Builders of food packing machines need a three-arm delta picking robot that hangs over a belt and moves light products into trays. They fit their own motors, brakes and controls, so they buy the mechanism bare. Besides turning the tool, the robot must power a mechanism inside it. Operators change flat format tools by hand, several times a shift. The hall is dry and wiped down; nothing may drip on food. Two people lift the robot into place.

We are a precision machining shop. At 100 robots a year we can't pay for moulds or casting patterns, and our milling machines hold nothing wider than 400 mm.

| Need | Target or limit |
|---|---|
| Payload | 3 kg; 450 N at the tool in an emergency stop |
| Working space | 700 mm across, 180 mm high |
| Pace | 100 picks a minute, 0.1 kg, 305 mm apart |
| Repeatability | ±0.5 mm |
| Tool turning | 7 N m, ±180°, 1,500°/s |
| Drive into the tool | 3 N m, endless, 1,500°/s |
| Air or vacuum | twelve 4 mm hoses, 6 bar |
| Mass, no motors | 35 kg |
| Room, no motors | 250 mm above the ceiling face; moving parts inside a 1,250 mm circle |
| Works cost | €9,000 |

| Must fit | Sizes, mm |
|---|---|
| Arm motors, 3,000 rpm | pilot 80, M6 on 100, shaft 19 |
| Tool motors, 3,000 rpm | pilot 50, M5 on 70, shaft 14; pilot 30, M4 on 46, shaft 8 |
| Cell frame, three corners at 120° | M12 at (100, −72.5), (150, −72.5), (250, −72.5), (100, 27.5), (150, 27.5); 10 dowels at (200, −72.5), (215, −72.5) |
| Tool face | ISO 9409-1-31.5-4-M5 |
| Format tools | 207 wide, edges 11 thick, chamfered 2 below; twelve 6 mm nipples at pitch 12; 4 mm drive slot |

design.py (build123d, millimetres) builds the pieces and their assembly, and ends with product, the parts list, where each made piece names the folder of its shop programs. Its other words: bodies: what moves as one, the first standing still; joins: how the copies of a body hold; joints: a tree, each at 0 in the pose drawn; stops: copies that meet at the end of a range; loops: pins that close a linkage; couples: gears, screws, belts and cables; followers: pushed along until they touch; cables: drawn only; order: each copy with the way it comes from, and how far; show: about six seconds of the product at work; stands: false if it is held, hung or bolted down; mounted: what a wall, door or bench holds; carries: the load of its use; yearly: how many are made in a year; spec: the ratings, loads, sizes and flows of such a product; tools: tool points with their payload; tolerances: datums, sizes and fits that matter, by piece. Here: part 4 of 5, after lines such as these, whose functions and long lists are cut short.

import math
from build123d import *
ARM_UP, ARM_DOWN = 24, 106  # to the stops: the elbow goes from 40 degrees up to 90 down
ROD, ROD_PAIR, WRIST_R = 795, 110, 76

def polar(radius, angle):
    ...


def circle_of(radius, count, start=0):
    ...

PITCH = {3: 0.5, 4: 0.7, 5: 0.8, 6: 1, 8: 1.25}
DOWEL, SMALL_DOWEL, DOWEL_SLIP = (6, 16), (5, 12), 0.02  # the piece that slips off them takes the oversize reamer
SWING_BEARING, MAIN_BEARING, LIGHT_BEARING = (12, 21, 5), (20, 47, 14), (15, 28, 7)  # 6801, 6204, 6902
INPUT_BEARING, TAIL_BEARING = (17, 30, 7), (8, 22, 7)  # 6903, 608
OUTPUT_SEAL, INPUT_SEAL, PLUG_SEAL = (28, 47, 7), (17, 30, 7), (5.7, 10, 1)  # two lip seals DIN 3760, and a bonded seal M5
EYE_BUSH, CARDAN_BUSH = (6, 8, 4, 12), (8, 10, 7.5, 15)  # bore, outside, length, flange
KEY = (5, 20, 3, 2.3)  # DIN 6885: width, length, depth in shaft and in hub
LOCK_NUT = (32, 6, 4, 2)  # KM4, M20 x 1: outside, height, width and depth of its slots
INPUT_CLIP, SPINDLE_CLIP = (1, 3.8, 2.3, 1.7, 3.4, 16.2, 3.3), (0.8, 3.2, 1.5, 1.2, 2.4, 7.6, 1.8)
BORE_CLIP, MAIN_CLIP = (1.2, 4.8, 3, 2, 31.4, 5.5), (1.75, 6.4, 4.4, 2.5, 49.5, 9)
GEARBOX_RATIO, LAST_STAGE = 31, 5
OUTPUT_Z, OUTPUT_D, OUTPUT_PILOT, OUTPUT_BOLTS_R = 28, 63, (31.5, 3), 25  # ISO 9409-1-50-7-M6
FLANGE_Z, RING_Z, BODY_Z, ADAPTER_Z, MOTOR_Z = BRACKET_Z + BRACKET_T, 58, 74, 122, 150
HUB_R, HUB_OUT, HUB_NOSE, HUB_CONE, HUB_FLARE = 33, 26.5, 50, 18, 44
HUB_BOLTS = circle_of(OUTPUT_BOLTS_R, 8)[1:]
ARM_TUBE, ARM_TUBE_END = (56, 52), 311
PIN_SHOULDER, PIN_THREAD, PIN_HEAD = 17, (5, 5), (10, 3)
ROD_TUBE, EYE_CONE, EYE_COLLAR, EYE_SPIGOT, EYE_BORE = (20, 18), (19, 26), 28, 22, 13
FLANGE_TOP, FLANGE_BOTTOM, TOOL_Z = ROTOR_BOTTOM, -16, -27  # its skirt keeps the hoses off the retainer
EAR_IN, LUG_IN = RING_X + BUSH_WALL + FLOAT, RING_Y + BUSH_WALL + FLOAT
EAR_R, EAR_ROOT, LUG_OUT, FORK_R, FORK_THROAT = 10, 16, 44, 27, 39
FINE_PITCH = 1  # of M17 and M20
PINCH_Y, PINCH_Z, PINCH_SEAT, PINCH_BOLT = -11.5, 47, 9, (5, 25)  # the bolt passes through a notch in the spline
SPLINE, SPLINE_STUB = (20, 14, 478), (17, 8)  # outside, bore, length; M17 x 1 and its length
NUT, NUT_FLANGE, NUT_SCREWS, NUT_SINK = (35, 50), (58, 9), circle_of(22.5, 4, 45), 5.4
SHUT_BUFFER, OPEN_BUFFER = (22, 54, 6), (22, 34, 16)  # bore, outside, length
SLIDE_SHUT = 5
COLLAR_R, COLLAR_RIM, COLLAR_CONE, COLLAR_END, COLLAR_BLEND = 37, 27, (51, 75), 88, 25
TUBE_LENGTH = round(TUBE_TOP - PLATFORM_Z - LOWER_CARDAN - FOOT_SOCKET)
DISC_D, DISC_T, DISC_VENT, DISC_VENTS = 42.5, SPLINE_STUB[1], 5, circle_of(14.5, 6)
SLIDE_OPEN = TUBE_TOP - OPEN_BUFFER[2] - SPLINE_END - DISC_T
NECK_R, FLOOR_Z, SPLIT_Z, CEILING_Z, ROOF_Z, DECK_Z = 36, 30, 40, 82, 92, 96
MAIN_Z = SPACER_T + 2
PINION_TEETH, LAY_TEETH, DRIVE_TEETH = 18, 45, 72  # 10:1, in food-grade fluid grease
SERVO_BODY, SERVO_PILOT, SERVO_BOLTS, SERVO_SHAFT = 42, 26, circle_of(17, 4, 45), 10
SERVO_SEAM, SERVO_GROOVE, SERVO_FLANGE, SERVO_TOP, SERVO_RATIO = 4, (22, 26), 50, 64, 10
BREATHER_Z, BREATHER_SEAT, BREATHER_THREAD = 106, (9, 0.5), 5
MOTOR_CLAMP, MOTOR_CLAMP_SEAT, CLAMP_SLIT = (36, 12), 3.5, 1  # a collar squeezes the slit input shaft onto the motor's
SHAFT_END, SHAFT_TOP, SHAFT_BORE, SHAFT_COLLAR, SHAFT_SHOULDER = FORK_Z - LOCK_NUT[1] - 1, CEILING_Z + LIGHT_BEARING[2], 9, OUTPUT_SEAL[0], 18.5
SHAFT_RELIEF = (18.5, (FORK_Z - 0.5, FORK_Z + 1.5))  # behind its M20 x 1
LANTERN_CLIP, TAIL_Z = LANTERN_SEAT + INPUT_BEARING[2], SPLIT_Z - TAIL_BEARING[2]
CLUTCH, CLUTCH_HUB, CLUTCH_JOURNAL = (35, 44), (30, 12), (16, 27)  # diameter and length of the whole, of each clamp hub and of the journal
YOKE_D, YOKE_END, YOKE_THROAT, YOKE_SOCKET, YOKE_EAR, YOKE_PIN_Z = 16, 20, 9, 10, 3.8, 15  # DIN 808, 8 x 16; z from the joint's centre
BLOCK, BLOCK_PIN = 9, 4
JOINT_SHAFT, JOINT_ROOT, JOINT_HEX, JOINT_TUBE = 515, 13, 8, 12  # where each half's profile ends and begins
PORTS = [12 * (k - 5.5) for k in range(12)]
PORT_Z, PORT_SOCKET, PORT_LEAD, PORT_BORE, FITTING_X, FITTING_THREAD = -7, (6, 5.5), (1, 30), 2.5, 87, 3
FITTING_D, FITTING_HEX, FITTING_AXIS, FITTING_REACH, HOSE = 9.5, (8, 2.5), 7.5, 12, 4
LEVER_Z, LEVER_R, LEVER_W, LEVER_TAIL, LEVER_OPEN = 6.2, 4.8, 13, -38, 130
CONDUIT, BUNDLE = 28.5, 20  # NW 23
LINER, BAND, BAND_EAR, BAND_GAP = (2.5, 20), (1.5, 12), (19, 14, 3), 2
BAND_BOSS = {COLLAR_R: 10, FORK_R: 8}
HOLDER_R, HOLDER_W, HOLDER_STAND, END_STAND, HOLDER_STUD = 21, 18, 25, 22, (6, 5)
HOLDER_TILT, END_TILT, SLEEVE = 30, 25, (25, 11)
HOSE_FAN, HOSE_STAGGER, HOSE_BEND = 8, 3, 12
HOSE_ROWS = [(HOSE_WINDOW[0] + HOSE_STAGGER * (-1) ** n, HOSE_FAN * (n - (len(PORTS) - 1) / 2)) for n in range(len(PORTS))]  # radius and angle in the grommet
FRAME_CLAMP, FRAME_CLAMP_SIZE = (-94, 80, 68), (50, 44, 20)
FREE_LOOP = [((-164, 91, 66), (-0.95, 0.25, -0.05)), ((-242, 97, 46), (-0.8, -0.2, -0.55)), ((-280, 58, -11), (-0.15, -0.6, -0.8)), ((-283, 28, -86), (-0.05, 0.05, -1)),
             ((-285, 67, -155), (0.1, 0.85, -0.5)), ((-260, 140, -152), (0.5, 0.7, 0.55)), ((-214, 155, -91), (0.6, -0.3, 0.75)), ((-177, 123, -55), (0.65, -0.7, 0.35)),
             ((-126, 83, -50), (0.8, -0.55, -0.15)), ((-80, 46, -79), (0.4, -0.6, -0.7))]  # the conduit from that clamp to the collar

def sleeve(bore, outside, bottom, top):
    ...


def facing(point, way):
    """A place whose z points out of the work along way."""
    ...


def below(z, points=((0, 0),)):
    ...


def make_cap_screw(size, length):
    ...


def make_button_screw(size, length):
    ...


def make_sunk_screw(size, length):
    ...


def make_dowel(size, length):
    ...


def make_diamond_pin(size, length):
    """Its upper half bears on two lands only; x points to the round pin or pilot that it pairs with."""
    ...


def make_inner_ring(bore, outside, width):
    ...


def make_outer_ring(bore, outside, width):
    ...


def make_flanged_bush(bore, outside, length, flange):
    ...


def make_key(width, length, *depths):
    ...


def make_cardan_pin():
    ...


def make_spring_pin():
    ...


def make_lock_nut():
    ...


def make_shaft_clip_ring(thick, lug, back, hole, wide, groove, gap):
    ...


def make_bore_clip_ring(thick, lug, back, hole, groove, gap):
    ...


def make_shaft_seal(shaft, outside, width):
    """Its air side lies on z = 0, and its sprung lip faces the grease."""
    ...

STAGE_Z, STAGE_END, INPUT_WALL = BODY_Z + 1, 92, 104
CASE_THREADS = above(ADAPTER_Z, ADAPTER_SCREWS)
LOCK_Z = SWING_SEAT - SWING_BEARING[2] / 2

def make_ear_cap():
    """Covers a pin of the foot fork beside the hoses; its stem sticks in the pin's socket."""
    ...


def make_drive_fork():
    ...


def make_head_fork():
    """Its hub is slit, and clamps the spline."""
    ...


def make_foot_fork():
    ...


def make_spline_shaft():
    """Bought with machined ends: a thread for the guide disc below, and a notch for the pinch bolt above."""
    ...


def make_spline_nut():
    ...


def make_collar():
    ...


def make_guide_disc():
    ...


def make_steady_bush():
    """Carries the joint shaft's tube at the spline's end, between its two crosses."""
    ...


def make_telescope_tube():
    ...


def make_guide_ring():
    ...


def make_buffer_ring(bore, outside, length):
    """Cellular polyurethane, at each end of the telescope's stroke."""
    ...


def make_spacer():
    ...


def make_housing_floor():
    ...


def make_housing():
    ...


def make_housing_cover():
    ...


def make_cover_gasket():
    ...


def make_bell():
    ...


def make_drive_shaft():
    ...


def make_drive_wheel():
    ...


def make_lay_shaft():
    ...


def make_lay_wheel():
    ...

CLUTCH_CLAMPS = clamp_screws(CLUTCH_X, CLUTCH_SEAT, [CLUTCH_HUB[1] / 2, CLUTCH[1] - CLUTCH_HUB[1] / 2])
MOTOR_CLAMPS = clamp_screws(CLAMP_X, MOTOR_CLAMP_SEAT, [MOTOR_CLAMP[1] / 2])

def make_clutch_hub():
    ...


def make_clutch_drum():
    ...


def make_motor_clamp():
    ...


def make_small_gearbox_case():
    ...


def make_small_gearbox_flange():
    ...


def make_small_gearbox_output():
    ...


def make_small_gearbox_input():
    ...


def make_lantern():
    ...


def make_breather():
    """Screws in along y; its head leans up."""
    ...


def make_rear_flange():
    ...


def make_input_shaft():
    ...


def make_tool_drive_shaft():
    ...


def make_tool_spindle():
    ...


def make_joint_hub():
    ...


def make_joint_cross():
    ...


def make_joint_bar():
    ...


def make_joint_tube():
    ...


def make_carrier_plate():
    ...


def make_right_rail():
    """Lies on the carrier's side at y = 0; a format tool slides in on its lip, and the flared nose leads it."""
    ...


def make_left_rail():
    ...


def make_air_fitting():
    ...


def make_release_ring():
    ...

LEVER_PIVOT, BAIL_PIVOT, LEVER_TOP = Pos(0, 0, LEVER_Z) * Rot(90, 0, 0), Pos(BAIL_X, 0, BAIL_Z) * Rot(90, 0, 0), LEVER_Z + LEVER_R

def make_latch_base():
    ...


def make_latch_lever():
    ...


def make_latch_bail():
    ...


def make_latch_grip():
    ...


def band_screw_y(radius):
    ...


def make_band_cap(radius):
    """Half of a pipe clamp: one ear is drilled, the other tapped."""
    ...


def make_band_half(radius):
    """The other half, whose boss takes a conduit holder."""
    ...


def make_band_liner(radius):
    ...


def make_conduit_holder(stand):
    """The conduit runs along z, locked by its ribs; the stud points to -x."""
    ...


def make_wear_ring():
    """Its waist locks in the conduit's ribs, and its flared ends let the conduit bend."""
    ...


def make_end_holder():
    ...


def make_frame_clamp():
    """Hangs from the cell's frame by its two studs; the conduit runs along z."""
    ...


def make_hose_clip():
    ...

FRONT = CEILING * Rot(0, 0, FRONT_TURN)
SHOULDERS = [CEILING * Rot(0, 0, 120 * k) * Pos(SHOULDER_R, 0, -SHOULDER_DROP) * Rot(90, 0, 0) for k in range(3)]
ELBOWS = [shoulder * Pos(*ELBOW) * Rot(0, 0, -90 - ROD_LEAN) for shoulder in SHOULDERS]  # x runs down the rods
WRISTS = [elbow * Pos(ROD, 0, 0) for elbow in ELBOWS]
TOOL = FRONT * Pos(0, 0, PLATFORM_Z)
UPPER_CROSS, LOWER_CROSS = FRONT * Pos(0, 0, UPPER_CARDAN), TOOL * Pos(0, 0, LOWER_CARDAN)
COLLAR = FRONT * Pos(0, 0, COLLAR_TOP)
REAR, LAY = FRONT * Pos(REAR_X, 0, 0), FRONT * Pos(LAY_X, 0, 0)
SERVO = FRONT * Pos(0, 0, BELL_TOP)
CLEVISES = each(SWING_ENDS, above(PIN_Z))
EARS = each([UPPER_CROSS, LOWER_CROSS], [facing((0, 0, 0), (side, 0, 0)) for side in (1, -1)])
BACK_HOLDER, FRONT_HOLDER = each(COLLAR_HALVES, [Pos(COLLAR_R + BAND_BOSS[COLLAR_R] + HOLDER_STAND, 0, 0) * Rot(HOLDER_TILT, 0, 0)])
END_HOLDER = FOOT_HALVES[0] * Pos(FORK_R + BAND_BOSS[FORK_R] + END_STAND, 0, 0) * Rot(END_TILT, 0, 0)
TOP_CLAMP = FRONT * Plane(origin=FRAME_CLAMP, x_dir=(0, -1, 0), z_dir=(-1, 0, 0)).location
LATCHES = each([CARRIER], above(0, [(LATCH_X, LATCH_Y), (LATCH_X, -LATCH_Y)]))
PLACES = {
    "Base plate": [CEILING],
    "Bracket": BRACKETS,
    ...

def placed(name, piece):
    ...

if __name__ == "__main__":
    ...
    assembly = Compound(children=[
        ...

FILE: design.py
        *placed("Cardan pin, thread lock", make_cardan_pin()),  # Cardan pin, thread lock
        *placed("Ear cap", make_ear_cap()),  # Ear cap
        *placed("Drive fork", make_drive_fork()),  # Drive fork
        *placed("Fork nut, thread lock", make_lock_nut()),  # Fork nut, thread lock
        *placed("Head fork", make_head_fork()),  # Head fork
        *placed("Spline shaft", make_spline_shaft()),  # Spline shaft
        *placed("Spline nut", make_spline_nut()),  # Spline nut
        *placed("Pinch bolt", make_cap_screw(*PINCH_BOLT)),  # Pinch bolt
        *placed("Guide disc", make_guide_disc()),  # Guide disc
        *placed("Guide ring", make_guide_ring()),  # Guide ring
        *placed("Steady bush", make_steady_bush()),  # Steady bush
        *placed("Collar", make_collar()),  # Collar
        *placed("Collar screw", make_cap_screw(5, 12)),  # Collar screw
        *placed("Head buffer", make_buffer_ring(*SHUT_BUFFER)),  # Head buffer
        *placed("Buffer ring", make_buffer_ring(*OPEN_BUFFER)),  # Buffer ring
        *placed("Telescope tube", make_telescope_tube()),  # Telescope tube
        *placed("Foot fork", make_foot_fork()),  # Foot fork
        *placed("Spacer", make_spacer()),  # Spacer
        *placed("Unit screw", make_cap_screw(6, 30)),  # Unit screw
        *placed("Housing floor", make_housing_floor()),  # Housing floor
        *placed("Housing", make_housing()),  # Housing
        *placed("Housing screw", make_cap_screw(4, 20)),  # Housing screw
        *placed("Housing dowel", make_dowel(*SMALL_DOWEL)),  # Housing dowel
        *placed("Housing diamond pin", make_diamond_pin(*SMALL_DOWEL)),  # Housing diamond pin
        *placed("Housing cover", make_housing_cover()),  # Housing cover
        *placed("Cover gasket", make_cover_gasket()),  # Cover gasket
        *placed("Cover screw", make_cap_screw(4, 12)),  # Cover screw
        *placed("Inspection plug", make_button_screw(5, 6)),  # Inspection plug
        *placed("Plug seal", sleeve(*PLUG_SEAL[:2], 0, PLUG_SEAL[2])),  # Plug seal
        *placed("Bell", make_bell()),  # Bell
        *placed("Bell screw", make_cap_screw(5, 20)),  # Bell screw
        *placed("Drive shaft", make_drive_shaft()),  # Drive shaft
        *placed("Main bearing outer ring", make_outer_ring(*MAIN_BEARING)),  # Main bearing outer ring
        *placed("Main bearing inner ring", make_inner_ring(*MAIN_BEARING)),  # Main bearing inner ring
        *placed("Main circlip", make_bore_clip_ring(*MAIN_CLIP)),  # Main circlip
        *placed("Output seal", make_shaft_seal(*OUTPUT_SEAL)),  # Output seal
        *placed("Light bearing outer ring", make_outer_ring(*LIGHT_BEARING)),  # Light bearing outer ring
        *placed("Light bearing inner ring", make_inner_ring(*LIGHT_BEARING)),  # Light bearing inner ring
        *placed("Input bearing outer ring", make_outer_ring(*INPUT_BEARING)),  # Input bearing outer ring
        *placed("Input bearing inner ring", make_inner_ring(*INPUT_BEARING)),  # Input bearing inner ring
        *placed("Tail bearing outer ring", make_outer_ring(*TAIL_BEARING)),  # Tail bearing outer ring
        *placed("Tail bearing inner ring", make_inner_ring(*TAIL_BEARING)),  # Tail bearing inner ring
        *placed("Shaft key", make_key(*KEY)),  # Shaft key
        *placed("Drive wheel", make_drive_wheel()),  # Drive wheel
        *placed("Lay shaft", make_lay_shaft()),  # Lay shaft
        *placed("Lay wheel", make_lay_wheel()),  # Lay wheel
        *placed("Clutch hub", make_clutch_hub()),  # Clutch hub
        *placed("Clutch drum", make_clutch_drum()),  # Clutch drum
        *placed("Clutch screw", make_cap_screw(4, 12)),  # Clutch screw
        *placed("Small gearbox case", make_small_gearbox_case()),  # Small gearbox case
        *placed("Small gearbox flange", make_small_gearbox_flange()),  # Small gearbox flange
        *placed("Small gearbox output", make_small_gearbox_output()),  # Small gearbox output
        *placed("Small gearbox input", make_small_gearbox_input()),  # Small gearbox input
        *placed("Small gearbox screw", make_cap_screw(4, 12)),  # Small gearbox screw
        *placed("Lantern", make_lantern()),  # Lantern
        *placed("Rear motor flange", make_rear_flange()),  # Rear motor flange
        *placed("Lantern screw", make_cap_screw(4, 45)),  # Lantern screw
        *placed("Input shaft", make_input_shaft()),  # Input shaft
        *placed("Bore circlip", make_bore_clip_ring(*BORE_CLIP)),  # Bore circlip
        *placed("Shaft circlip", make_shaft_clip_ring(*INPUT_CLIP)),  # Shaft circlip
        *placed("Input seal", make_shaft_seal(*INPUT_SEAL)),  # Input seal
        *placed("Motor clamp", make_motor_clamp()),  # Motor clamp
        *placed("Motor clamp screw", make_cap_screw(4, 12)),  # Motor clamp screw
        *placed("Breather", make_breather()),  # Breather
        *placed("Tool drive shaft", make_tool_drive_shaft()),  # Tool drive shaft
        *placed("Tool drive bush", make_flanged_bush(*CARDAN_BUSH)),  # Tool drive bush
        *placed("Upper joint hub", make_joint_hub()),  # Upper joint hub
        *placed("Upper joint cross", make_joint_cross()),  # Upper joint cross
        *placed("Lower joint hub", make_joint_hub()),  # Lower joint hub
        *placed("Lower joint cross", make_joint_cross()),  # Lower joint cross
        *placed("Joint shaft bar", make_joint_bar()),  # Joint shaft bar
        *placed("Joint shaft tube", make_joint_tube()),  # Joint shaft tube
        *placed("Joint shaft pin", make_spring_pin()),  # Joint shaft pin
        *placed("Tool spindle", make_tool_spindle()),  # Tool spindle
        *placed("Spindle circlip", make_shaft_clip_ring(*SPINDLE_CLIP)),  # Spindle circlip
        *placed("Carrier plate", make_carrier_plate()),  # Carrier plate
        *placed("Carrier dowel", make_dowel(*SMALL_DOWEL)),  # Carrier dowel
        *placed("Carrier screw", make_sunk_screw(5, 20)),  # Carrier screw
        *placed("Right rail", make_right_rail()),  # Right rail
        *placed("Left rail", make_left_rail()),  # Left rail
        *placed("Rail screw", make_button_screw(4, 8)),  # Rail screw
        *placed("Guide pin", make_dowel(*DOWEL)),  # Guide pin
        *placed("Air fitting", make_air_fitting()),  # Air fitting
        *placed("Release ring", make_release_ring()),  # Release ring
        *placed("Latch base", make_latch_base()),  # Latch base
        *placed("Latch lever", make_latch_lever()),  # Latch lever
        *placed("Latch bail", make_latch_bail()),  # Latch bail
        *placed("Latch grip", make_latch_grip()),  # Latch grip
        *placed("Latch screw", make_button_screw(3, 8)),  # Latch screw
        *placed("Collar band half", make_band_half(COLLAR_R)),  # Collar band half
        *placed("Collar band cap", make_band_cap(COLLAR_R)),  # Collar band cap
        *placed("Collar band liner", make_band_liner(COLLAR_R)),  # Collar band liner
        *placed("Foot band half", make_band_half(FORK_R)),  # Foot band half
        *placed("Foot band cap", make_band_cap(FORK_R)),  # Foot band cap
        *placed("Foot band liner", make_band_liner(FORK_R)),  # Foot band liner
        *placed("Band screw", make_button_screw(5, 10)),  # Band screw
        *placed("Conduit holder", make_conduit_holder(HOLDER_STAND)),  # Conduit holder
        *placed("End holder", make_end_holder()),  # End holder
        *placed("Frame clamp", make_frame_clamp()),  # Frame clamp
        *placed("Hose clip", make_hose_clip()),  # Hose clip
        *placed("Wear ring", make_wear_ring()),  # Wear ring
    ])


# ================================================================ product
def copies(piece, *numbers):
    """The names of a piece's copies: all of them, or those counted from 0."""
    return [f"{piece}-{n + 1}" for n in numbers or range(len(PLACES[piece]))]


def share(piece, k, parts=3):
    """The numbers of the copies that belong to the k-th of so many like groups."""
    count = len(PLACES[piece]) // parts
    return range(k * count, (k + 1) * count)


def group_of(k, parts, *pieces):
    return [name for piece in pieces for name in copies(piece, *share(piece, k, parts))]


def whole(*pieces):
    return group_of(0, 1, *pieces)


def point(place, *at):
    return list((place * Pos(*at)).position) if at else list(place.position)


def way(place, *along):
    return [round(v, 6) for v in (place * Pos(*along)).position - place.position]


def made(folder, finish, material="aluminium 6061-T6"):
    return {"folder": folder, "material": material, "finish": finish}


def bought(name, finish, material, grams, threads=()):
    entry = {"bought": name, "finish": finish, "material": material, "grams": grams}
    return {**entry, "threads": list(threads)} if threads else entry


def thread(size, place, depth, male=False):
    return {"male": male, "d": size, "pitch": PITCH.get(size, FINE_PITCH), "from": point(place), "to": point(place, 0, 0, -depth)}


def band_threads(radius):
    return [thread(5, facing((BAND_GAP + BAND_EAR[2], -band_screw_y(radius), 0), (1, 0, 0)), BAND_EAR[2]),
            thread(HOLDER_STUD[0], facing((radius + BAND_BOSS[radius], 0, 0), (1, 0, 0)), BAND_BOSS[radius] - LINER[0])]


def stud(stand):
    return [thread(HOLDER_STUD[0], facing((-stand, 0, 0), (1, 0, 0)), HOLDER_STUD[1], True)]


def collar_threads(size, screws):
    """Beyond the slit of a clamp collar."""
    return [thread(size, screw * Pos(0, 0, -screw.position.Y - CLAMP_SLIT / 2), 2.3 * size) for screw in screws]


BRIGHT, BLACK, DARK, RED = (f"{colour} anodised aluminium" for colour in ("#e4e3e9", "#1b1b1d", "#303032", "#e00000"))
GREY, CARBON, POLISHED = "#3a3a3c plastic", "#2e2f28 plastic", "#dedee2 stainless steel"
STRONG, SHAFT_STEEL = "aluminium 7075-T6", "alloy steel 42CrMo4"
ARM_GEARBOX = "planetary gearbox 31:1, flange output, 110 N m rated, 250 N m peak, backlash 1 arcmin"
SMALL_GEARBOX = "planetary gearbox 40 mm, 10:1, 7 N m"
BALL_SPLINE = f"ball spline 20, 66 N m: sealed flanged nut {NUT[0]} x {NUT[1]}, hollow shaft {SPLINE[2]} long with machined ends"
BAR_HALF, TUBE_HALF = (f"telescopic joint shaft, {half} {JOINT_SHAFT} long: universal joint DIN 808 8 x {YOKE_D}, to 45 degrees, 8 N m"
                       for half in ("inner half with hexagon bar", "outer half with ground, hard-chromed tube"))
SAFETY_CLUTCH = "ball-detent safety clutch {} x {}, clamp hubs 10 and 5/16 in, set to 3.5 N m".format(*CLUTCH)
TOOL_RACE = "thin section bearing 100 x 116 x 8, four-point, sealed both sides, greased for life, 9.4 kN"
FITTING = "mini push-in elbow M5, 4 mm tube, 10 bar"
LATCH = "low toggle latch 60 x 20, wire bail, with grip, 500 N"
COLLAR_CLAMP, FOOT_CLAMP = (f"rubber-lined pipe clamp {2 * radius}, M6 boss" for radius in (COLLAR_R, FORK_R))
CELLULAR = "cellular polyurethane foam"

PIECES = {
    "Base plate": made("base_plate", BRIGHT),
    "Bracket": made("bracket", BRIGHT),
    "Stop plate": made("stop_plate", BRIGHT),
    "Motor adapter": made("motor_adapter", BRIGHT),
    "Shoulder hub": made("shoulder_hub", BRIGHT),
    "Hub cap": made("hub_cap", BRIGHT, "aluminium 5052-H32"),
    "Stop pad": made("stop_pad", "#e00000 rubber", "TPU"),
    "Stop cushion": made("stop_cushion", "#a8a8ae rubber", "TPU"),
    "Elbow crosspiece": made("elbow_crosspiece", BRIGHT),
    "Swing shaft": made("swing_shaft", "stainless steel", "stainless steel 303"),
    "Clevis": made("clevis", BRIGHT, STRONG),
    "Rod eye": made("rod_eye", BLACK, STRONG),
    "Platform": made("platform", RED),
    "Bearing retainer": made("bearing_retainer", RED),
    "Tool rotor": made("tool_rotor", RED),
    "Hose guard": made("hose_guard", RED),
    "Tool flange": made("tool_flange", BRIGHT),
    "Hose grommet": made("hose_grommet", "black rubber", "TPU"),
    "Cardan ring": made("cardan_ring", BRIGHT, STRONG),
    "Drive fork": made("drive_fork", BRIGHT),
    "Head fork": made("head_fork", BRIGHT),
    "Foot fork": made("foot_fork", DARK),
    "Guide disc": made("guide_disc", BRIGHT, STRONG),
    "Steady bush": made("steady_bush", "white plastic", "acetal (POM)"),
    "Collar": made("collar", DARK),
    "Spacer": made("spacer", BRIGHT),
    "Housing floor": made("housing_floor", BLACK),
    "Housing": made("housing", BLACK),
    "Housing cover": made("housing_cover", BLACK),
    "Cover gasket": made("cover_gasket", "black rubber", "rubber NBR"),
    "Bell": made("bell", DARK),
    "Drive shaft": made("drive_shaft", "blackened steel", SHAFT_STEEL),
    "Drive wheel": made("drive_wheel", "blackened steel", SHAFT_STEEL),
    "Lay shaft": made("lay_shaft", "blackened steel", SHAFT_STEEL),
    "Lay wheel": made("lay_wheel", "blackened steel", SHAFT_STEEL),
    "Lantern": made("lantern", BLACK),
    "Rear motor flange": made("rear_motor_flange", "#8e8e8c anodised aluminium"),
    "Input shaft": made("input_shaft", "blackened steel", SHAFT_STEEL),
    "Tool drive shaft": made("tool_drive_shaft", "stainless steel", "stainless steel 303"),

    "Tool spindle": made("tool_spindle", "stainless steel", "stainless steel 303"),
    "Carrier plate": made("carrier_plate", BRIGHT),
    "Right rail": made("right_rail", POLISHED, "stainless steel 304"),
    "Left rail": made("left_rail", POLISHED, "stainless steel 304"),
    "Gearbox flange": bought(ARM_GEARBOX, POLISHED, "steel", 500),
    "Gearbox seal": bought(ARM_GEARBOX, "black rubber", "steel", 20),  # an NBR lip on a steel case
    "Gearbox bearing": bought(ARM_GEARBOX, "ground steel", "bearing steel", 120),
    "Gearbox ring gear": bought(ARM_GEARBOX, "blackened steel", "steel", 200),
    "Gearbox case": bought(ARM_GEARBOX, BRIGHT, "aluminium", 470, [thread(4, place, 11) for place in CASE_THREADS]),
    "Gearbox output": bought(ARM_GEARBOX, "bright steel", "steel", 720, [thread(6, place, 13) for place in below(OUTPUT_Z, HUB_BOLTS)]),
    "Gearbox first stage": bought(ARM_GEARBOX, "bright steel", "steel", 300),
    "Gearbox input": bought(ARM_GEARBOX, BRIGHT, "steel", 350),
    "Small gearbox case": bought(SMALL_GEARBOX, "#0a0af0 paint", "steel", 230, [thread(4, place, 8) for place in below(0, SERVO_BOLTS)]),
    "Small gearbox flange": bought(SMALL_GEARBOX, BRIGHT, "aluminium", 50),
    "Small gearbox output": bought(SMALL_GEARBOX, "bright steel", "steel", 110),
    "Small gearbox input": bought(SMALL_GEARBOX, "bright steel", "steel", 40),
    "Upper arm tube": bought(f"carbon fibre tube 56 x 52 x {ARM_TUBE_END - HUB_NOSE}, roll-wrapped", CARBON, "carbon fibre epoxy", 137),
    "Rod tube": bought(f"carbon fibre tube 20 x 18 x {ROD - 2 * EYE_COLLAR}, high modulus", CARBON, "carbon fibre epoxy", 70),
    "Telescope tube": bought(f"carbon fibre tube 48 x 44 x {TUBE_LENGTH}, roll-wrapped, ground outside, bore chamfered", CARBON, "carbon fibre epoxy", 172),
    "Spline shaft": bought(BALL_SPLINE, "ground steel", "hardened shaft steel", 600, [thread(SPLINE_STUB[0], below(0)[0], SPLINE_STUB[1], True)]),
    "Spline nut": bought(BALL_SPLINE, "ground steel", "bearing steel", 350),
    "Head buffer": bought("buffer ring {} x {} x {}, cellular polyurethane".format(*SHUT_BUFFER), "black rubber", CELLULAR, 6),
    "Buffer ring": bought("buffer ring {} x {} x {}, cellular polyurethane".format(*OPEN_BUFFER), "black rubber", CELLULAR, 5),
    "Guide ring": {**bought("split piston guide ring for a 44 bore, 4 x 2", "white plastic", "PTFE", 2.2), "flexible": True},
    "Upper joint hub": bought(BAR_HALF, "bright steel", "steel", 17),
    "Upper joint cross": bought(BAR_HALF, "ground steel", "hardened steel", 7),
    "Joint shaft bar": bought(BAR_HALF, "bright steel", "steel", 229),
    "Lower joint hub": bought(TUBE_HALF, "bright steel", "steel", 17),
    "Lower joint cross": bought(TUBE_HALF, "ground steel", "hardened steel", 7),
    "Joint shaft tube": bought(TUBE_HALF, "chrome", "steel", 233),
    "Joint shaft pin": {**bought("slotted spring pin ISO 8752 3 x 16, heavy duty, 6.32 kN", "blackened spring steel", "spring steel", 0.52), "flexible": True},
    "Tool bearing outer ring": bought(TOOL_RACE, "ground steel", "bearing steel", 52.7),
    "Tool bearing balls": bought(TOOL_RACE, "brass", "steel balls in a brass cage", 14.7),
    "Tool bearing inner ring": bought(TOOL_RACE, "ground steel", "bearing steel", 48.9),
    "Tool bearing seal": bought(TOOL_RACE, "black rubber", "rubber NBR on a steel ring", 3),
    "Eye bush": bought("flanged composite bush 6 x 8 x 4, flange 12", "tin-plated steel", "mild steel strip with sintered bronze and PTFE lining", 1.1),
    **{f"{use} bush": bought("flanged composite bush 8 x 10 x 7.5, flange 15", "tin-plated steel", "mild steel strip with sintered bronze and PTFE lining", 2.4)
       for use in ("Cardan", "Tool drive")},
    "Clevis pin, thread lock": bought("low-head shoulder screw 6 x 17, M5 x 5, ground", "stainless steel", "hardened stainless steel", 6, [thread(PIN_THREAD[0], Location(), PIN_THREAD[1], True)]),
    "Shaft key": bought("parallel key DIN6885 A 5 x 5 x 20, steel C45", "bright steel", "steel C45", 3.7),
    "Cardan pin, thread lock": bought("headless shoulder pin 8 x 13, M5 x 5, hexagon socket, ground", "stainless steel", "hardened stainless steel", 5.4,
                                      [thread(PIN_THREAD[0], Location(), PIN_THREAD[1], True)]),
    "Fork nut, thread lock": bought("slotted lock nut DIN 981 KM4, M20 x 1", "bright steel", "steel", 19, [thread(MAIN_BEARING[0], Pos(0, 0, LOCK_NUT[1]), LOCK_NUT[1])]),
    "Clutch hub": bought(SAFETY_CLUTCH, "aluminium", STRONG, 26, collar_threads(4, CLUTCH_CLAMPS[:1])),
    "Clutch drum": bought(SAFETY_CLUTCH, "blackened steel", "steel", 110, collar_threads(4, CLUTCH_CLAMPS[1:])),
    "Output seal": bought("rotary shaft seal {} x {} x {}, type A, nbr".format(*OUTPUT_SEAL), "black rubber", "rubber", 16),
    "Input seal": bought("rotary shaft seal {} x {} x {}, type A, nbr".format(*INPUT_SEAL), "black rubber", "rubber", 7),
    "Plug seal": bought("bonded seal M5, {} x {} x {}, nitrile".format(*PLUG_SEAL), "zinc steel", "steel", 0.3),
    "Main circlip": bought("bore circlip DIN 472 47 x 1.75, groove 49.5 x 1.85", "blackened spring steel", "spring steel", 6.7),
    "Bracket diamond pin": bought("diamond locating pin 6 x 16, shank m6, head f7", "ground steel", "hardened steel", 2.5),
    "Hub dowel": bought("stepped diamond locating pin, head 6 f7 x 8, shank 4 m6 x 8", "ground steel", "hardened steel", 1.7),
    "Housing diamond pin": bought("diamond locating pin 5 x 12, shank m6, head f7", "ground steel", "hardened steel", 1.3),
    "Ear cap": bought("cover cap 20 for a hexagon socket 4", GREY, "PA6", 0.8),
    "Motor clamp": bought("one-piece clamp collar 17 x 36 x 12", "aluminium", STRONG, 24, collar_threads(4, MOTOR_CLAMPS)),
    "Breather": bought("angled gearbox breather M5, with filter", "blackened steel", "steel", 4, [thread(5, facing((0, 0, 0), (0, 1, 0)), BREATHER_THREAD, True)]),
    "Bore circlip": bought("bore circlip DIN 472 30 x 1.2, groove 31.4 x 1.3", "blackened spring steel", "spring steel", 1.95),
    "Shaft circlip": bought("shaft circlip DIN 471 17 x 1, groove 16.2 x 1.1", "blackened spring steel", "spring steel", 0.83),
    "Spindle circlip": {**bought("shaft circlip DIN 471 8 x 0.8, groove 7.6 x 0.9", "blackened spring steel", "spring steel", 0.235), "flexible": True},
    "Air fitting": bought(FITTING, GREY, "brass and PBT", 3.5, [thread(5, Location(), FITTING_THREAD, True)]),
    "Release ring": bought(FITTING, "#1379a8 plastic", "acetal", 0.1),
    "Latch base": bought(LATCH, POLISHED, "stainless steel", 6),
    "Latch lever": bought(LATCH, POLISHED, "stainless steel", 7),
    "Latch bail": bought(LATCH, POLISHED, "stainless steel", 3),
    "Latch grip": bought(LATCH, "#c00000 plastic", "PVC", 1),
    "Collar band half": bought(COLLAR_CLAMP, POLISHED, "stainless steel", 32, band_threads(COLLAR_R)),
    "Collar band cap": bought(COLLAR_CLAMP, POLISHED, "stainless steel", 28, band_threads(COLLAR_R)[:1]),
    "Collar band liner": bought(COLLAR_CLAMP, "black rubber", "rubber EPDM", 8),
    "Foot band half": bought(FOOT_CLAMP, POLISHED, "stainless steel", 26, band_threads(FORK_R)),
    "Foot band cap": bought(FOOT_CLAMP, POLISHED, "stainless steel", 22, band_threads(FORK_R)[:1]),
    "Foot band liner": bought(FOOT_CLAMP, "black rubber", "rubber EPDM", 6),
    "Conduit holder": bought("conduit holder NW 23, M6 stud", GREY, "PA6", 20, stud(HOLDER_STAND)),
    "End holder": bought("conduit end holder NW 23 with strain relief, M6 stud", GREY, "PA6", 24, stud(END_STAND)),
    "Frame clamp": bought("conduit end clamp NW 23 with strain relief", GREY, "PA6", 40),
    "Wear ring": bought("conduit protector ring NW 23", GREY, "PA6", 16),
    "Hose clip": bought("worm-drive hose clip 16-27", POLISHED, "stainless steel", 12),
    **{piece: {"bought": size, "finish": POLISHED} for piece, size in {
        "Gearbox screw": "ISO4762 M3x12", "Latch screw": "ISO7380 M3x8", "Band screw": "ISO7380 M5x10", "Guide pin": "ISO2338 6x16",
    }.items()},
    **{f"{use} bearing {ring} ring": {"bought": f"BEARING {size}"} for use, size in (("Swing", 6801), ("Input", 6903), ("Tail", 608)) for ring in ("outer", "inner")},
    **{f"{use} bearing {ring} ring": bought(f"ball bearing {size}-2RS, sealed both sides, greased for life", "ground steel", "bearing steel", grams)
       for use, size, masses in (("Main", 6204, (72, 34)), ("Light", 6902, (11, 5))) for ring, grams in zip(("outer", "inner"), masses)},
    **{piece: {"bought": size} for size, pieces in {
        "ISO2338 5x12": ("Housing dowel", "Carrier dowel"),
        "ISO2338 6x16": ("Bracket dowel",),
        "ISO4026 M4x4": ("Bearing lock screw",),
        "ISO4762 M4x12": ("Cover screw", "Small gearbox screw", "Motor clamp screw", "Clutch screw"),
        "ISO4762 M4x20": ("Housing screw",),
        "ISO4762 M4x25": ("Adapter screw",),
        "ISO4762 M4x45": ("Lantern screw",),
        "ISO4762 M5x12": ("Collar screw",),
        "ISO4762 M5x20": ("Bell screw",),
        "ISO4762 M5x25": ("Pinch bolt",),
        "ISO4762 M6x20": ("Bracket screw", "Hub screw"),
        "ISO4762 M6x30": ("Unit screw",),
        "ISO4762 M6x40": ("Bracket bolt", "Stop screw", "Gusset bolt"),
        "ISO7380 M3x8": ("Cap screw",),
        "ISO7380 M4x8": ("Rail screw",),
        "ISO7380 M5x6": ("Inspection plug",),
        "ISO10642 M4x12": ("Retainer screw",),
        "ISO10642 M4x20": ("Rotor screw",),
        "ISO10642 M5x16": ("Clevis screw, thread lock",),
        "ISO10642 M5x20": ("Carrier screw",),
    }.items() for piece in pieces},
}
PIECES["Drive shaft"]["threads"] = [thread(MAIN_BEARING[0], below(SHAFT_END)[0], SHAFT_RELIEF[1][0] - SHAFT_END, True)]
PIECES["Guide disc"]["threads"] = [thread(SPLINE_STUB[0], Pos(0, 0, DISC_T), DISC_T)]

SWING_PARTS = ("Swing shaft", "Swing bearing inner ring", "Clevis", "Clevis screw, thread lock", "Clevis pin, thread lock")
SWING_HOUSED = ("Swing bearing outer ring", "Bearing lock screw")
BAND_PARTS = [f"{where} band {part}" for where in ("Collar", "Foot") for part in ("half", "cap", "liner")]
BODIES = {
    "base": whole("Base plate"),
    "platform": whole("Platform", "Tool bearing outer ring", "Tool bearing balls", "Tool bearing seal", "Bearing retainer", "Retainer screw") + group_of(1, 2, *SWING_HOUSED),
    "drive shaft": whole("Drive shaft", "Main bearing inner ring", "Light bearing inner ring", "Shaft key", "Drive wheel", "Drive fork", "Fork nut, thread lock")
    + copies("Cardan bush", 4, 5) + copies("Tool drive bush", 0),
    "lay shaft": whole("Lay shaft", "Lay wheel") + copies("Tail bearing inner ring", 1, 2),
    "rear input": whole("Input shaft", "Input bearing inner ring", "Shaft circlip", "Motor clamp", "Motor clamp screw") + copies("Tail bearing inner ring", 0),
    "upper cross": group_of(0, 2, "Cardan ring", "Cardan pin, thread lock"),
    "spline shaft": whole("Head fork", "Pinch bolt", "Spline shaft", "Guide disc", "Guide ring", "Steady bush") + copies("Cardan bush", 0, 1),
    "telescope tube": whole("Collar", "Spline nut", "Collar screw", "Head buffer", "Buffer ring", "Telescope tube", "Foot fork", *BAND_PARTS, "Band screw", "Conduit holder", "End holder")
    + copies("Cardan bush", 2, 3) + copies("Hose clip", 0),
    "lower cross": group_of(1, 2, "Cardan ring", "Cardan pin, thread lock") + whole("Ear cap"),
    "tool": whole("Tool rotor", "Tool bearing inner ring", "Tool flange", "Rotor screw", "Carrier plate", "Carrier dowel", "Carrier screw", "Right rail", "Left rail", "Rail screw",
                  "Hose guard", "Hose grommet", "Guide pin", "Air fitting", "Release ring", "Latch base", "Latch screw") + copies("Cardan bush", 6, 7) + copies("Tool drive bush", 1, 2),
    "top input": whole("Small gearbox input"),
    "tool drive shaft": whole("Small gearbox output", "Clutch drum", "Clutch hub", "Clutch screw", "Tool drive shaft", "Upper joint hub") + copies("Joint shaft pin", 0),
    "upper joint cross": whole("Upper joint cross"),
    "joint bar": whole("Joint shaft bar"),
    "joint tube": whole("Joint shaft tube"),
    "lower joint cross": whole("Lower joint cross"),
    "spindle": whole("Tool spindle", "Spindle circlip", "Lower joint hub") + copies("Joint shaft pin", 1),
}


def hinge(name, on, moves, place, axis=(0, 0, 1), **more):
    return {"name": name, "type": "hinge", "on": on, "moves": moves, "at": point(place), "axis": way(place, *axis), **more}


def slide(name, on, moves, place, **more):
    return {"name": name, "type": "slide", "on": on, "moves": moves, "at": point(place), "axis": [0, 0, -1], **more}


def loop(first, second, place, axis=(0, 0, 1)):
    return {"between": [first, second], "at": point(place), "axis": way(place, *axis)}


def joined(how, pieces, hosts):
    """Each copy to its host; where the hosts are fewer, they share the copies evenly."""
    return [[name, hosts[n * len(hosts) // len(pieces)], how] for n, name in enumerate(pieces)]


JOINTS, LOOPS, COUPLES, STOPS = [], [], [], []
# The ranges are each arm's own; as on every delta, the controller keeps the three together inside the workspace. At any angle of axis 4
# that is 800 across, from 40 to 260 under the height as drawn, and a cone below it to 400 across at 330. There the arms stay 5.8 degrees
# from their pads, and the telescope 45 and 19 from its buffers; it leans 35 degrees at most, and is free to 42.
# Its buffers, pins and main bearing bear all three arms at the motors' limit (2.95 kN). No stop limits the lean: for homing and for
# jogging single arms the builder cuts speed and torque, and keeps the arms within 70 degrees of each other, which is 40 degrees of lean.
# With 3 kg, an arm holds with 25 N m at most. The builder limits his motors and brakes to 8 N m, the gearboxes' peak, and so the
# linkage sees no more in an emergency stop: the payload's 15 g is a rating of the tool flange and the latches, not of the arms.
PARTNERS_AT = 40  # one arm has its whole swing while the two others stand here
for k, n in enumerate((1, 2, 3)):
    arm, elbow, wrist, rods = f"upper arm {n}", f"elbow shaft {n}", f"wrist shaft {n}", (f"rod {n}a", f"rod {n}b")
    BODIES |= {
        arm: group_of(k, 3, "Gearbox output", "Shoulder hub", "Hub dowel", "Hub screw", "Hub cap", "Cap screw", "Stop pad", "Upper arm tube", "Elbow crosspiece") + group_of(k, 6, *SWING_HOUSED),
        f"first stage {n}": copies("Gearbox first stage", k),
        f"gearbox input {n}": copies("Gearbox input", k),
        elbow: group_of(k, 6, *SWING_PARTS),
        wrist: group_of(k + 3, 6, *SWING_PARTS),
        **{rod: group_of(2 * k + side, 6, "Rod tube", "Rod eye", "Eye bush") for side, rod in enumerate(rods)},
    }
    JOINTS += [
        hinge(f"axis {n}", "base", arm, SHOULDERS[k], (0, 0, -1), range=[-ARM_UP, ARM_DOWN],
              after={"axis 4": 0, **{f"axis {m}": PARTNERS_AT for m in (1, 2, 3) if m != n}}),
        hinge(f"first stage {n}", "base", f"first stage {n}", SHOULDERS[k] * Pos(0, 0, RING_Z), (0, 0, -1)),
        hinge(f"motor hub {n}", "base", f"gearbox input {n}", SHOULDERS[k] * Pos(0, 0, INPUT_WALL), (0, 0, -1)),
        hinge(f"elbow {n}", arm, elbow, ELBOWS[k]),
        *[hinge(f"upper pin {rod[4:]}", elbow, rod, CLEVISES[2 * k + side], (0, 1, 0)) for side, rod in enumerate(rods)],
        hinge(f"lower pin {n}a", rods[0], wrist, CLEVISES[2 * k + 6], (0, 1, 0)),
    ]
    LOOPS += [loop(rods[1], wrist, CLEVISES[2 * k + 7], (0, 1, 0))]
    if k:
        LOOPS += [loop(wrist, "platform", WRISTS[k] * Pos(0, 0, z)) for z in (LOCK_Z, -LOCK_Z)]
    else:
        JOINTS += [hinge("wrist 1", wrist, "platform", WRISTS[k])]
    COUPLES += [
        {"follows": f"first stage {n}", "drive": f"axis {n}", "ratio": LAST_STAGE, "between": group_of(k, 3, "Gearbox first stage", "Gearbox output"), "unit": True},
        {"follows": f"motor hub {n}", "drive": f"first stage {n}", "ratio": GEARBOX_RATIO / LAST_STAGE, "between": group_of(k, 3, "Gearbox input", "Gearbox first stage"), "unit": True},
    ]
    STOPS += [{"joint": f"axis {n}", "at": at, "between": copies("Stop pad", 2 * k + pad) + copies("Stop cushion", 2 * k + pad)} for pad, at in enumerate((-ARM_UP, ARM_DOWN))]
JOINTS += [
    hinge("axis 4", "base", "drive shaft", FRONT * Pos(0, 0, MAIN_Z), range=[-180, 180]),  # no stop: the controller keeps to what the dress pack allows
    hinge("lay shaft", "base", "lay shaft", LAY * Pos(0, 0, SPLIT_Z)),
    hinge("rear motor hub", "base", "rear input", REAR * Pos(0, 0, LANTERN_CLIP)),
    hinge("upper cardan lugs", "drive shaft", "upper cross", UPPER_CROSS, (0, 1, 0)),
    hinge("upper cardan ears", "upper cross", "spline shaft", UPPER_CROSS, (1, 0, 0)),
    slide("telescope", "spline shaft", "telescope tube", COLLAR, range=[-SLIDE_SHUT, SLIDE_OPEN]),
    hinge("tool bearing", "platform", "tool", TOOL),
    hinge("lower cardan lugs", "tool", "lower cross", LOWER_CROSS, (0, 1, 0)),
    hinge("tool drive", "base", "tool drive shaft", SERVO),  # it turns without end
    hinge("top motor hub", "base", "top input", SERVO * Pos(0, 0, SERVO_FLANGE)),
    hinge("upper joint hub pins", "tool drive shaft", "upper joint cross", UPPER_CROSS, (0, 1, 0)),
    hinge("upper joint bar pins", "upper joint cross", "joint bar", UPPER_CROSS, (1, 0, 0)),
    slide("joint shaft", "joint bar", "joint tube", COLLAR),
    hinge("tool spindle", "tool", "spindle", TOOL),
    hinge("lower joint hub pins", "spindle", "lower joint cross", LOWER_CROSS, (0, 1, 0)),
]
LOOPS += [loop(cross, tube, ear * Pos(0, 0, reach)) for cross, tube, reach in (("lower cross", "telescope tube", EAR_IN + 3), ("lower joint cross", "joint tube", BLOCK / 2 + 1)) for ear in EARS[2:]]
COUPLES += [
    {"follows": "lay shaft", "drive": "axis 4", "ratio": -DRIVE_TEETH / PINION_TEETH, "between": whole("Lay shaft", "Drive wheel")},
    {"follows": "rear motor hub", "drive": "lay shaft", "ratio": -LAY_TEETH / PINION_TEETH, "between": whole("Input shaft", "Lay wheel")},
    {"follows": "top motor hub", "drive": "tool drive", "ratio": SERVO_RATIO, "between": whole("Small gearbox input", "Small gearbox output"), "unit": True},
]
STOPS += [{"joint": "telescope", "at": -SLIDE_SHUT, "between": whole("Head buffer", "Head fork")}, {"joint": "telescope", "at": SLIDE_OPEN, "between": whole("Buffer ring", "Guide disc")}]
FOLLOWERS = []
for k, side in enumerate(("right", "left")):
    lever, bail = f"{side} latch", f"{side} bail"
    BODIES |= {lever: group_of(k, 2, "Latch lever", "Latch grip"), bail: copies("Latch bail", k)}
    JOINTS += [hinge(lever, "tool", lever, LATCHES[k] * LEVER_PIVOT, (0, 0, -1), range=[0, LEVER_OPEN], holds_by="hand"),
               hinge(bail, lever, bail, LATCHES[k] * BAIL_PIVOT, range=[0, LEVER_OPEN])]
    FOLLOWERS += [{"joint": bail, "between": group_of(k, 2, "Latch bail", "Latch base"), "toward": -1}]

# Every screw on a moving link goes in with medium thread lock, and so does the guide disc. The swing bearings' lock screws are only
# finger-tight, against creep. Both clevises of a pair are tightened on a flat gauge that holds their pins parallel.
# Arms, rods and telescope are bonded in jigs that take them by their bores and pilots, and hold them there until the glue has cured:
# lengths within 0.1; the elbow's bore parallel to the hub's axis, and a rod's eyes to each other, within 0.05 degrees; forks in phase.
JOINS = [
    *joined("press", whole("Bracket dowel"), whole("Bracket")),
    *joined("press", whole("Bracket diamond pin"), whole("Bracket")),
    *joined("glue", whole("Stop cushion"), whole("Stop plate")),
    *joined("press", whole("Hub dowel"), whole("Shoulder hub")),  # on the bench; its head slides into the gearbox's flange
    *joined("glue", whole("Stop pad"), whole("Shoulder hub")),
    *joined("glue", whole("Upper arm tube"), whole("Shoulder hub")),
    *joined("glue", whole("Upper arm tube"), whole("Elbow crosspiece")),
    *joined("press", group_of(0, 2, "Swing bearing outer ring"), whole("Elbow crosspiece")),
    *joined("press", group_of(1, 2, "Swing bearing outer ring"), whole("Platform")),
    *joined("glue", whole("Rod eye"), whole("Rod tube")),
    *joined("press", whole("Eye bush"), whole("Rod eye")),
    *joined("press", whole("Tool bearing seal"), whole("Tool bearing outer ring")),
    *joined("glue", whole("Tool bearing inner ring"), whole("Tool rotor")),  # anaerobic retaining compound on the bare spigot; it cures with the ring against the lip
    *joined("press", whole("Cardan bush"), whole("Head fork", "Foot fork", "Drive fork", "Tool rotor")),
    *joined("glue", whole("Hose guard", "Hose grommet"), whole("Tool rotor", "Tool flange")),
    *joined("press", whole("Ear cap"), copies("Cardan pin, thread lock", 4, 5)),
    *joined("glue", whole("Collar", "Foot fork"), whole("Telescope tube")),
    *joined("clamp", whole("Head fork"), whole("Spline shaft")),
    *joined("snap", whole("Guide ring"), whole("Guide disc")),
    *joined("glue", whole("Head buffer", "Buffer ring"), whole("Spline nut")),
    *joined("press", whole("Housing dowel", "Housing diamond pin", "Output seal"), whole("Housing floor")),
    *joined("press", whole("Input seal"), whole("Lantern")),
    *joined("glue", whole("Housing floor", "Lantern", "Bell"), whole("Housing")),  # anaerobic flange sealant on these screwed faces, and on the breather's thread
    *joined("press", whole("Light bearing inner ring", "Tail bearing inner ring"), whole("Drive shaft", "Input shaft", "Lay shaft", "Lay shaft")),
    *joined("press", whole("Drive wheel", "Lay wheel"), whole("Drive shaft", "Lay shaft")),
    *joined("clamp", whole("Motor clamp"), whole("Input shaft")),
    *joined("clamp", whole("Clutch drum", "Clutch hub"), whole("Small gearbox output", "Tool drive shaft")),
    *joined("press", whole("Tool drive bush"), whole("Drive shaft", "Tool flange", "Tool flange")),
    *joined("press", whole("Joint shaft pin"), whole("Tool drive shaft", "Tool spindle")),
    *joined("press", whole("Carrier dowel"), whole("Carrier plate")),
    *joined("glue", whole("Guide pin"), whole("Carrier plate")),
    *joined("press", whole("Latch grip"), whole("Latch lever")),
    *joined("clamp", whole("Collar band liner"), whole("Collar")),
    *joined("clamp", whole("Foot band liner"), whole("Foot fork")),
    *joined("snap", whole("Main circlip", "Bore circlip", "Shaft circlip", "Spindle circlip"), whole("Housing floor", "Lantern", "Input shaft", "Tool spindle")),
    *joined("clamp", whole("Hose clip"), whole("End holder", "Frame clamp")),
]


def put(piece, numbers=(), along=(0, 0, 1), travel=60, along_with=()):
    """Steps that bring copies in along an axis of their own; those that come from one side share a step."""
    steps = {}
    for n in numbers or range(len(PLACES[piece])):
        side = way(PLACES[piece][n], *along)
        steps.setdefault((n if along_with else 0, *side), {"put": [], "from": side, "travel": travel})["put"] += [name for one in (piece, *along_with) for name in copies(one, n)]
    return list(steps.values())


def put_bearing(use, numbers=(), along=(0, 0, 1), travel=60):
    return put(f"{use} bearing outer ring", numbers, along, travel, [f"{use} bearing inner ring"])


def put_unit(name, side, travel, k=0, parts=1):
    """All parts of a bought unit."""
    return [{"put": group_of(k, parts, *[piece for piece in PLACES if PIECES[piece].get("bought") == name]), "from": side, "travel": travel}]


def built_aside(name, steps, side, travel):
    return [{"group": name, "steps": steps}, {"put": [f"@{name}"], "from": side, "travel": travel}]


def swing_steps(k):
    ends = (2 * k, 2 * k + 1)
    return [*put_bearing("Swing", ends[1:], travel=20), *put("Swing shaft", [k], travel=90), *put_bearing("Swing", ends[:1], travel=20),
            *put("Bearing lock screw", ends, travel=15), *put("Clevis", ends, travel=20), *put("Clevis screw, thread lock", ends, travel=40)]


def shoulder_steps(k):
    def mine(piece, along=(0, 0, 1), travel=60):
        return put(piece, share(piece, k), along, travel)

    arm = [*mine("Shoulder hub"), *mine("Hub dowel", travel=20), *mine("Stop pad", travel=10), *mine("Upper arm tube"), *mine("Elbow crosspiece", (1, 0, 0)), *swing_steps(k)]
    return [*built_aside(f"bracket {k + 1}", [*mine("Bracket"), *mine("Bracket dowel", travel=20), *mine("Bracket diamond pin", travel=20)], DOWN, 30),
            *mine("Bracket bolt", travel=110), *mine("Bracket screw"),
            *mine("Stop plate", DOWN), *mine("Stop screw"), *mine("Gusset bolt", travel=110), *put("Stop cushion", [2 * k], DOWN, 25), *put("Stop cushion", [2 * k + 1], UP, 25),
            *put_unit(ARM_GEARBOX, way(SHOULDERS[k], *UP), 80, k, 3),
            *mine("Gearbox screw", travel=100), *mine("Motor adapter", travel=40), *mine("Adapter screw", travel=40),
            *built_aside(f"arm {k + 1}", arm, way(SHOULDERS[k], *DOWN), 80), *mine("Hub screw", travel=70), *mine("Hub cap", DOWN, 20), *mine("Cap screw", travel=20)]


def rod_steps(n):
    rod = [*put("Rod tube", [n]), *put("Rod eye", share("Rod eye", n, 6), DOWN, 40), *put("Eye bush", share("Eye bush", n, 6), travel=10)]
    return [*built_aside(f"rod {n + 1}", rod, way(CLEVISES[n], 0, 0, 1), 25), *put("Clevis pin, thread lock", [n, n + 6], travel=25)]


def band_steps(where):
    liner = f"{where} band liner"
    shells = whole(f"{where} band half", f"{where} band cap")
    return [{"put": [shell, *copies(liner, n)], "from": way(PLACES[liner][n], 1, 0, 0), "travel": 40} for n, shell in enumerate(shells)]


UP, DOWN = [0, 0, 1], [0, 0, -1]
CLUTCH_STEPS = [*put_unit(SAFETY_CLUTCH, UP, 20), *put("Tool drive shaft", along=DOWN), *put("Clutch screw", [0], travel=25)]
BELL_STEPS = [*put("Bell"), *put_unit(SMALL_GEARBOX, UP, 30), *put("Small gearbox screw", travel=70), *built_aside("clutch", CLUTCH_STEPS, DOWN, 60), *put("Clutch screw", [1], travel=50)]
REAR_STEPS = [*put("Lantern"), *put_bearing("Input", along=DOWN), *put("Bore circlip", along=DOWN, travel=10), *put("Input shaft", along=DOWN), *put("Shaft circlip"),
              *put("Input seal", along=DOWN, travel=30), *put("Motor clamp", travel=20), *put("Motor clamp screw", travel=25), *put("Rear motor flange", travel=30), *put("Breather", along=(0, 1, 0), travel=10)]
SHAFT_STEPS = [*put("Drive shaft"), *put("Tool drive bush", [0], travel=15), *put("Shaft key", [1], travel=10), *put("Drive wheel"), *put_bearing("Light", travel=20)]
LAY_STEPS = [*put("Lay shaft"), *put("Lay wheel", travel=40), *put_bearing("Tail", [2], travel=20), *put_bearing("Tail", [1], DOWN, 20)]
HOUSING_STEPS = [*put("Housing"), *put("Plug seal", [1, 2], travel=15), *put("Inspection plug", [1, 2], travel=15), *built_aside("bell", BELL_STEPS, UP, 170), *put("Bell screw", travel=70),
                 *built_aside("rear input", REAR_STEPS, UP, 70), *put("Lantern screw", travel=90)]
FLOOR_STEPS = [*put("Housing floor"), *put("Housing dowel", travel=20), *put("Housing diamond pin", travel=20), *put("Main circlip", travel=20), *put("Output seal", travel=20)]
# Both shafts take their wheels and bearings on the press, with the anvil under the shaft's own end. They are stood in mesh in a nest, and the housing slides over them
TOP_STEPS = [*built_aside("shaft", SHAFT_STEPS, UP, 60), *built_aside("lay shaft", LAY_STEPS, way(FRONT, -1, 0, 0), 30), *built_aside("housing", HOUSING_STEPS, UP, 165),
             *put_bearing("Tail", [0], DOWN, 20),  # the anvil reaches the input shaft's top through the motor flange
             *built_aside("floor", FLOOR_STEPS, DOWN, 120), *put("Housing screw", travel=40),
             *put_bearing("Main", along=DOWN, travel=100), *put("Shaft key", [0], travel=10), *put("Spacer", along=DOWN, travel=85), *put("Cover gasket", travel=20),
             *put("Housing cover", travel=20), *put("Cover screw", travel=20), *put("Plug seal", [0], travel=15), *put("Inspection plug", [0], travel=15)]
GUIDE_STEPS = [*put("Guide disc"), *put("Guide ring", travel=10)]
TELESCOPE_STEPS = [*put("Collar"), *put_unit(BALL_SPLINE, UP, 490), *put("Collar screw", travel=50), *put("Head buffer", travel=40), *put("Buffer ring", travel=420),
                   *put("Steady bush", along=DOWN, travel=20), *built_aside("guide", GUIDE_STEPS, DOWN, 40), *put("Head fork", along=DOWN, travel=30), *put("Pinch bolt", travel=45),
                   *put("Telescope tube", along=DOWN, travel=420), *put("Foot fork", along=DOWN, travel=70), *put("Cardan bush", [0, 1, 2, 3], travel=10),
                   *put("Cardan ring", [0], UP, 30), *put("Cardan ring", [1], DOWN, 30), *put("Cardan pin, thread lock", [0, 1, 4, 5], travel=20), *put("Ear cap", travel=10),
                   *put_unit(TUBE_HALF, DOWN, 540), *put_unit(BAR_HALF, UP, 540)]  # the halves of the joint shaft go together in phase
FLANGE_STEPS = [*put("Tool flange"), *put("Tool drive bush", [1, 2], travel=15), *put("Hose grommet", travel=15)]
PLATFORM_STEPS = [*put("Platform"), *put_unit(TOOL_RACE, DOWN, 20), *put("Bearing retainer", along=DOWN, travel=20), *put("Retainer screw", travel=20), *put("Tool rotor", travel=30),
                  *put("Hose guard", travel=40), *put("Cardan bush", [6, 7], travel=10), *built_aside("flange", FLANGE_STEPS, DOWN, 40), *put("Rotor screw", travel=30),
                  *[step for k in (3, 4, 5) for step in swing_steps(k)]]
CARRIER_STEPS = [*put("Carrier plate"), *put("Carrier dowel", travel=15), *put("Guide pin", travel=15), *put("Air fitting", travel=15, along_with=["Release ring"]),
                 *put_unit(LATCH, UP, 15, 0, 2), *put_unit(LATCH, UP, 15, 1, 2), *put("Latch screw", travel=20), *put("Right rail", along=(0, 1, 0), travel=20),
                 *put("Left rail", along=(0, -1, 0), travel=20), *put("Rail screw", travel=15)]
ORDER = [
    {"put": whole("Base plate")},
    *built_aside("top drive", TOP_STEPS, UP, 80), *put("Unit screw", travel=40),
    *built_aside("drive fork", [*put("Drive fork"), *put("Cardan bush", [4, 5], travel=10)], DOWN, 85), *put("Fork nut, thread lock", along=DOWN),
    *built_aside("telescope", TELESCOPE_STEPS, DOWN, 40), *put("Cardan pin, thread lock", [2, 3], travel=30),
    *put("Tool spindle", along=DOWN, travel=20), *put("Joint shaft pin", travel=20),
    *[step for k in range(3) for step in shoulder_steps(k)],
    *built_aside("platform", PLATFORM_STEPS, DOWN, 90), *put("Cardan pin, thread lock", [6, 7], travel=30), *put("Spindle circlip", along=DOWN, travel=30),
    *[step for n in range(6) for step in rod_steps(n)],
    *built_aside("carrier", CARRIER_STEPS, DOWN, 30), *put("Carrier screw", travel=30),
    *band_steps("Collar"), *band_steps("Foot"), *put("Band screw", travel=20),
    *put("Conduit holder", along=(1, 0, 0), travel=10), *built_aside("end holder", [*put("End holder"), *put("Hose clip", [0], DOWN, 15)], way(END_HOLDER, 1, 0, 0), 10),
    *put("Frame clamp", along=(0, 1, 0)), *put("Hose clip", [1], DOWN, 15), *put("Wear ring", travel=20),
]


def through(body, place, at, along):
    return [body, point(place, *at), way(place, *along)]


def holder_way(body, place, width=HOLDER_W, along=DOWN):
    return [through(body, place, (0, 0, end * along[2] * width / 2), along) for end in (-1, 1)]


# Supply: the mechanism has no motor, brake, encoder, sensor or board, and so no rail and no drives. The machine builder bolts servo
# motors with brakes and absolute encoders to the empty flanges, and wires them to the drives and the stop circuit of his own cabinet.
# The conduit carries twelve 4 mm hoses, for 6 bar air or vacuum, from the cell's valves to the carrier's ports, where a format
# tool's nipples seal with their own O-rings. Between the frame's clamp and the collar it hangs in a turn of 825, behind the plate, 39 clear
# of the first arm's swing and clear of the second arm's motor; the far, low rim of the workspace takes 780 of it with axis 4 at 180 degrees.
# Where that turn draws it round the shoulders, wear rings ride on their rounded heels. From the collar on it lies still.
ROUND_COLLAR = [((-63, -40, -188), (0.35, -0.85, -0.35)), ((-37, -79, -189), (0.7, -0.65, 0.3)), ((0, -95, -165), (0.8, 0, 0.6)), ((37, -79, -141), (0.7, 0.65, 0.3)),
                ((63, -40, -142), (0.35, 0.85, -0.35))]
ROUND_TUBE = [((39, 52, -245), (-0.75, 0.35, -0.55)), ((-22, 47, -297), (-0.6, -0.4, -0.7)), ((-50, 1, -359), (0, -0.6, -0.8)), ((-24, -40, -423), (0.55, -0.3, -0.75)),
              ((30, -44, -486), (0.6, 0.25, -0.75))]
CABLES = [{"d": CONDUIT, "finish": "#454547 plastic", "through": [
    *holder_way("base", TOP_CLAMP, FRAME_CLAMP_SIZE[2], UP), *[through("base", FRONT, *spot) for spot in FREE_LOOP],
    *holder_way("telescope tube", BACK_HOLDER), *[through("telescope tube", FRONT, *spot) for spot in ROUND_COLLAR],
    *holder_way("telescope tube", FRONT_HOLDER), *[through("telescope tube", FRONT, *spot) for spot in ROUND_TUBE],
    *holder_way("telescope tube", END_HOLDER),
]}]
# Each hose crosses the lower cardan in a bow of 114, inside the guard's rim: enough for the greatest lean away from its holder. Leaning toward it,
# the bow lies on the guard, which turns with it. It passes the grommet, and runs under the flange's skirt to its port
HOSE_BUNDLE, HOSE_BOW, HOSE_SPREAD = sorted(circle_of(7.5, 9) + circle_of(2.6, 3, 20), key=lambda p: p[1]), (31, 34, 34), 1.8
HOSE_DIP = Vector(1, 9, 8)  # where it turns down to its hole in the grommet
for (u, v), (row, turn), y in zip(HOSE_BUNDLE, HOSE_ROWS, PORTS):
    level = TOOL_Z + FITTING_AXIS
    CABLES += [{"d": HOSE, "finish": "#2a2a2c plastic", "through": [
        through("telescope tube", END_HOLDER, (u, v, -HOLDER_W / 2), DOWN),
        through("telescope tube", END_HOLDER, (u, v, -HOLDER_W / 2 - SLEEVE[1]), DOWN),
        through("tool", TOOL, (HOSE_BOW[0] + u, HOSE_BOW[1] + HOSE_SPREAD * v, HOSE_BOW[2] + v), (-0.4, -0.2, -1)),
        through("tool", TOOL, HOSE_DIP + polar(row, turn), (-0.1, -1, -0.5)),
        through("tool", TOOL, (*polar(row, turn), level + HOSE_BEND), DOWN),
        through("tool", TOOL, (*polar(row + HOSE_BEND, turn), level), (*polar(1, turn), 0)),
        through("tool", TOOL, (FITTING_X - FITTING_REACH - 2, y, level), (1, 0, 0)),
    ]}]

AXES = ("axis 1", "axis 2", "axis 3", "axis 4", "tool drive")

SHOW = [{"move": {"right latch": turn, "left latch": turn}, "seconds": 0.4} for turn in (LEVER_OPEN, 0)] + [{"move": dict(zip(AXES, pose)), "seconds": seconds} for pose, seconds in (
    ((14, 48, 48, 0, 0), 0.8), ((26, 58, 58, 0, 0), 0.4), ((14, 48, 48, 0, 0), 0.4), ((62, 20, 20, 180, 180), 1.1), ((72, 31, 31, 180, 0), 0.5), ((62, 20, 20, 180, 180), 0.5),
    ((36, 56, 14, 60, 60), 0.9), ((0, 0, 0, 0, 0), 0.9))]


def fit(place, size, band="H7", position=0.02, ra=0.8):
    """A bore or seat that runs down from that place."""
    return {"at": point(place, 0, 0, -3), "d": size, "size": band, "position": position, "ra": ra}


def dowel_holes(size, places, position=0.02):
    return [fit(place, size, position=position, ra=1.6) for place in places]


def journal(top, size, band="js5", ra=0.4):
    return fit(Pos(0, 0, top), size, band, 0.01, ra)
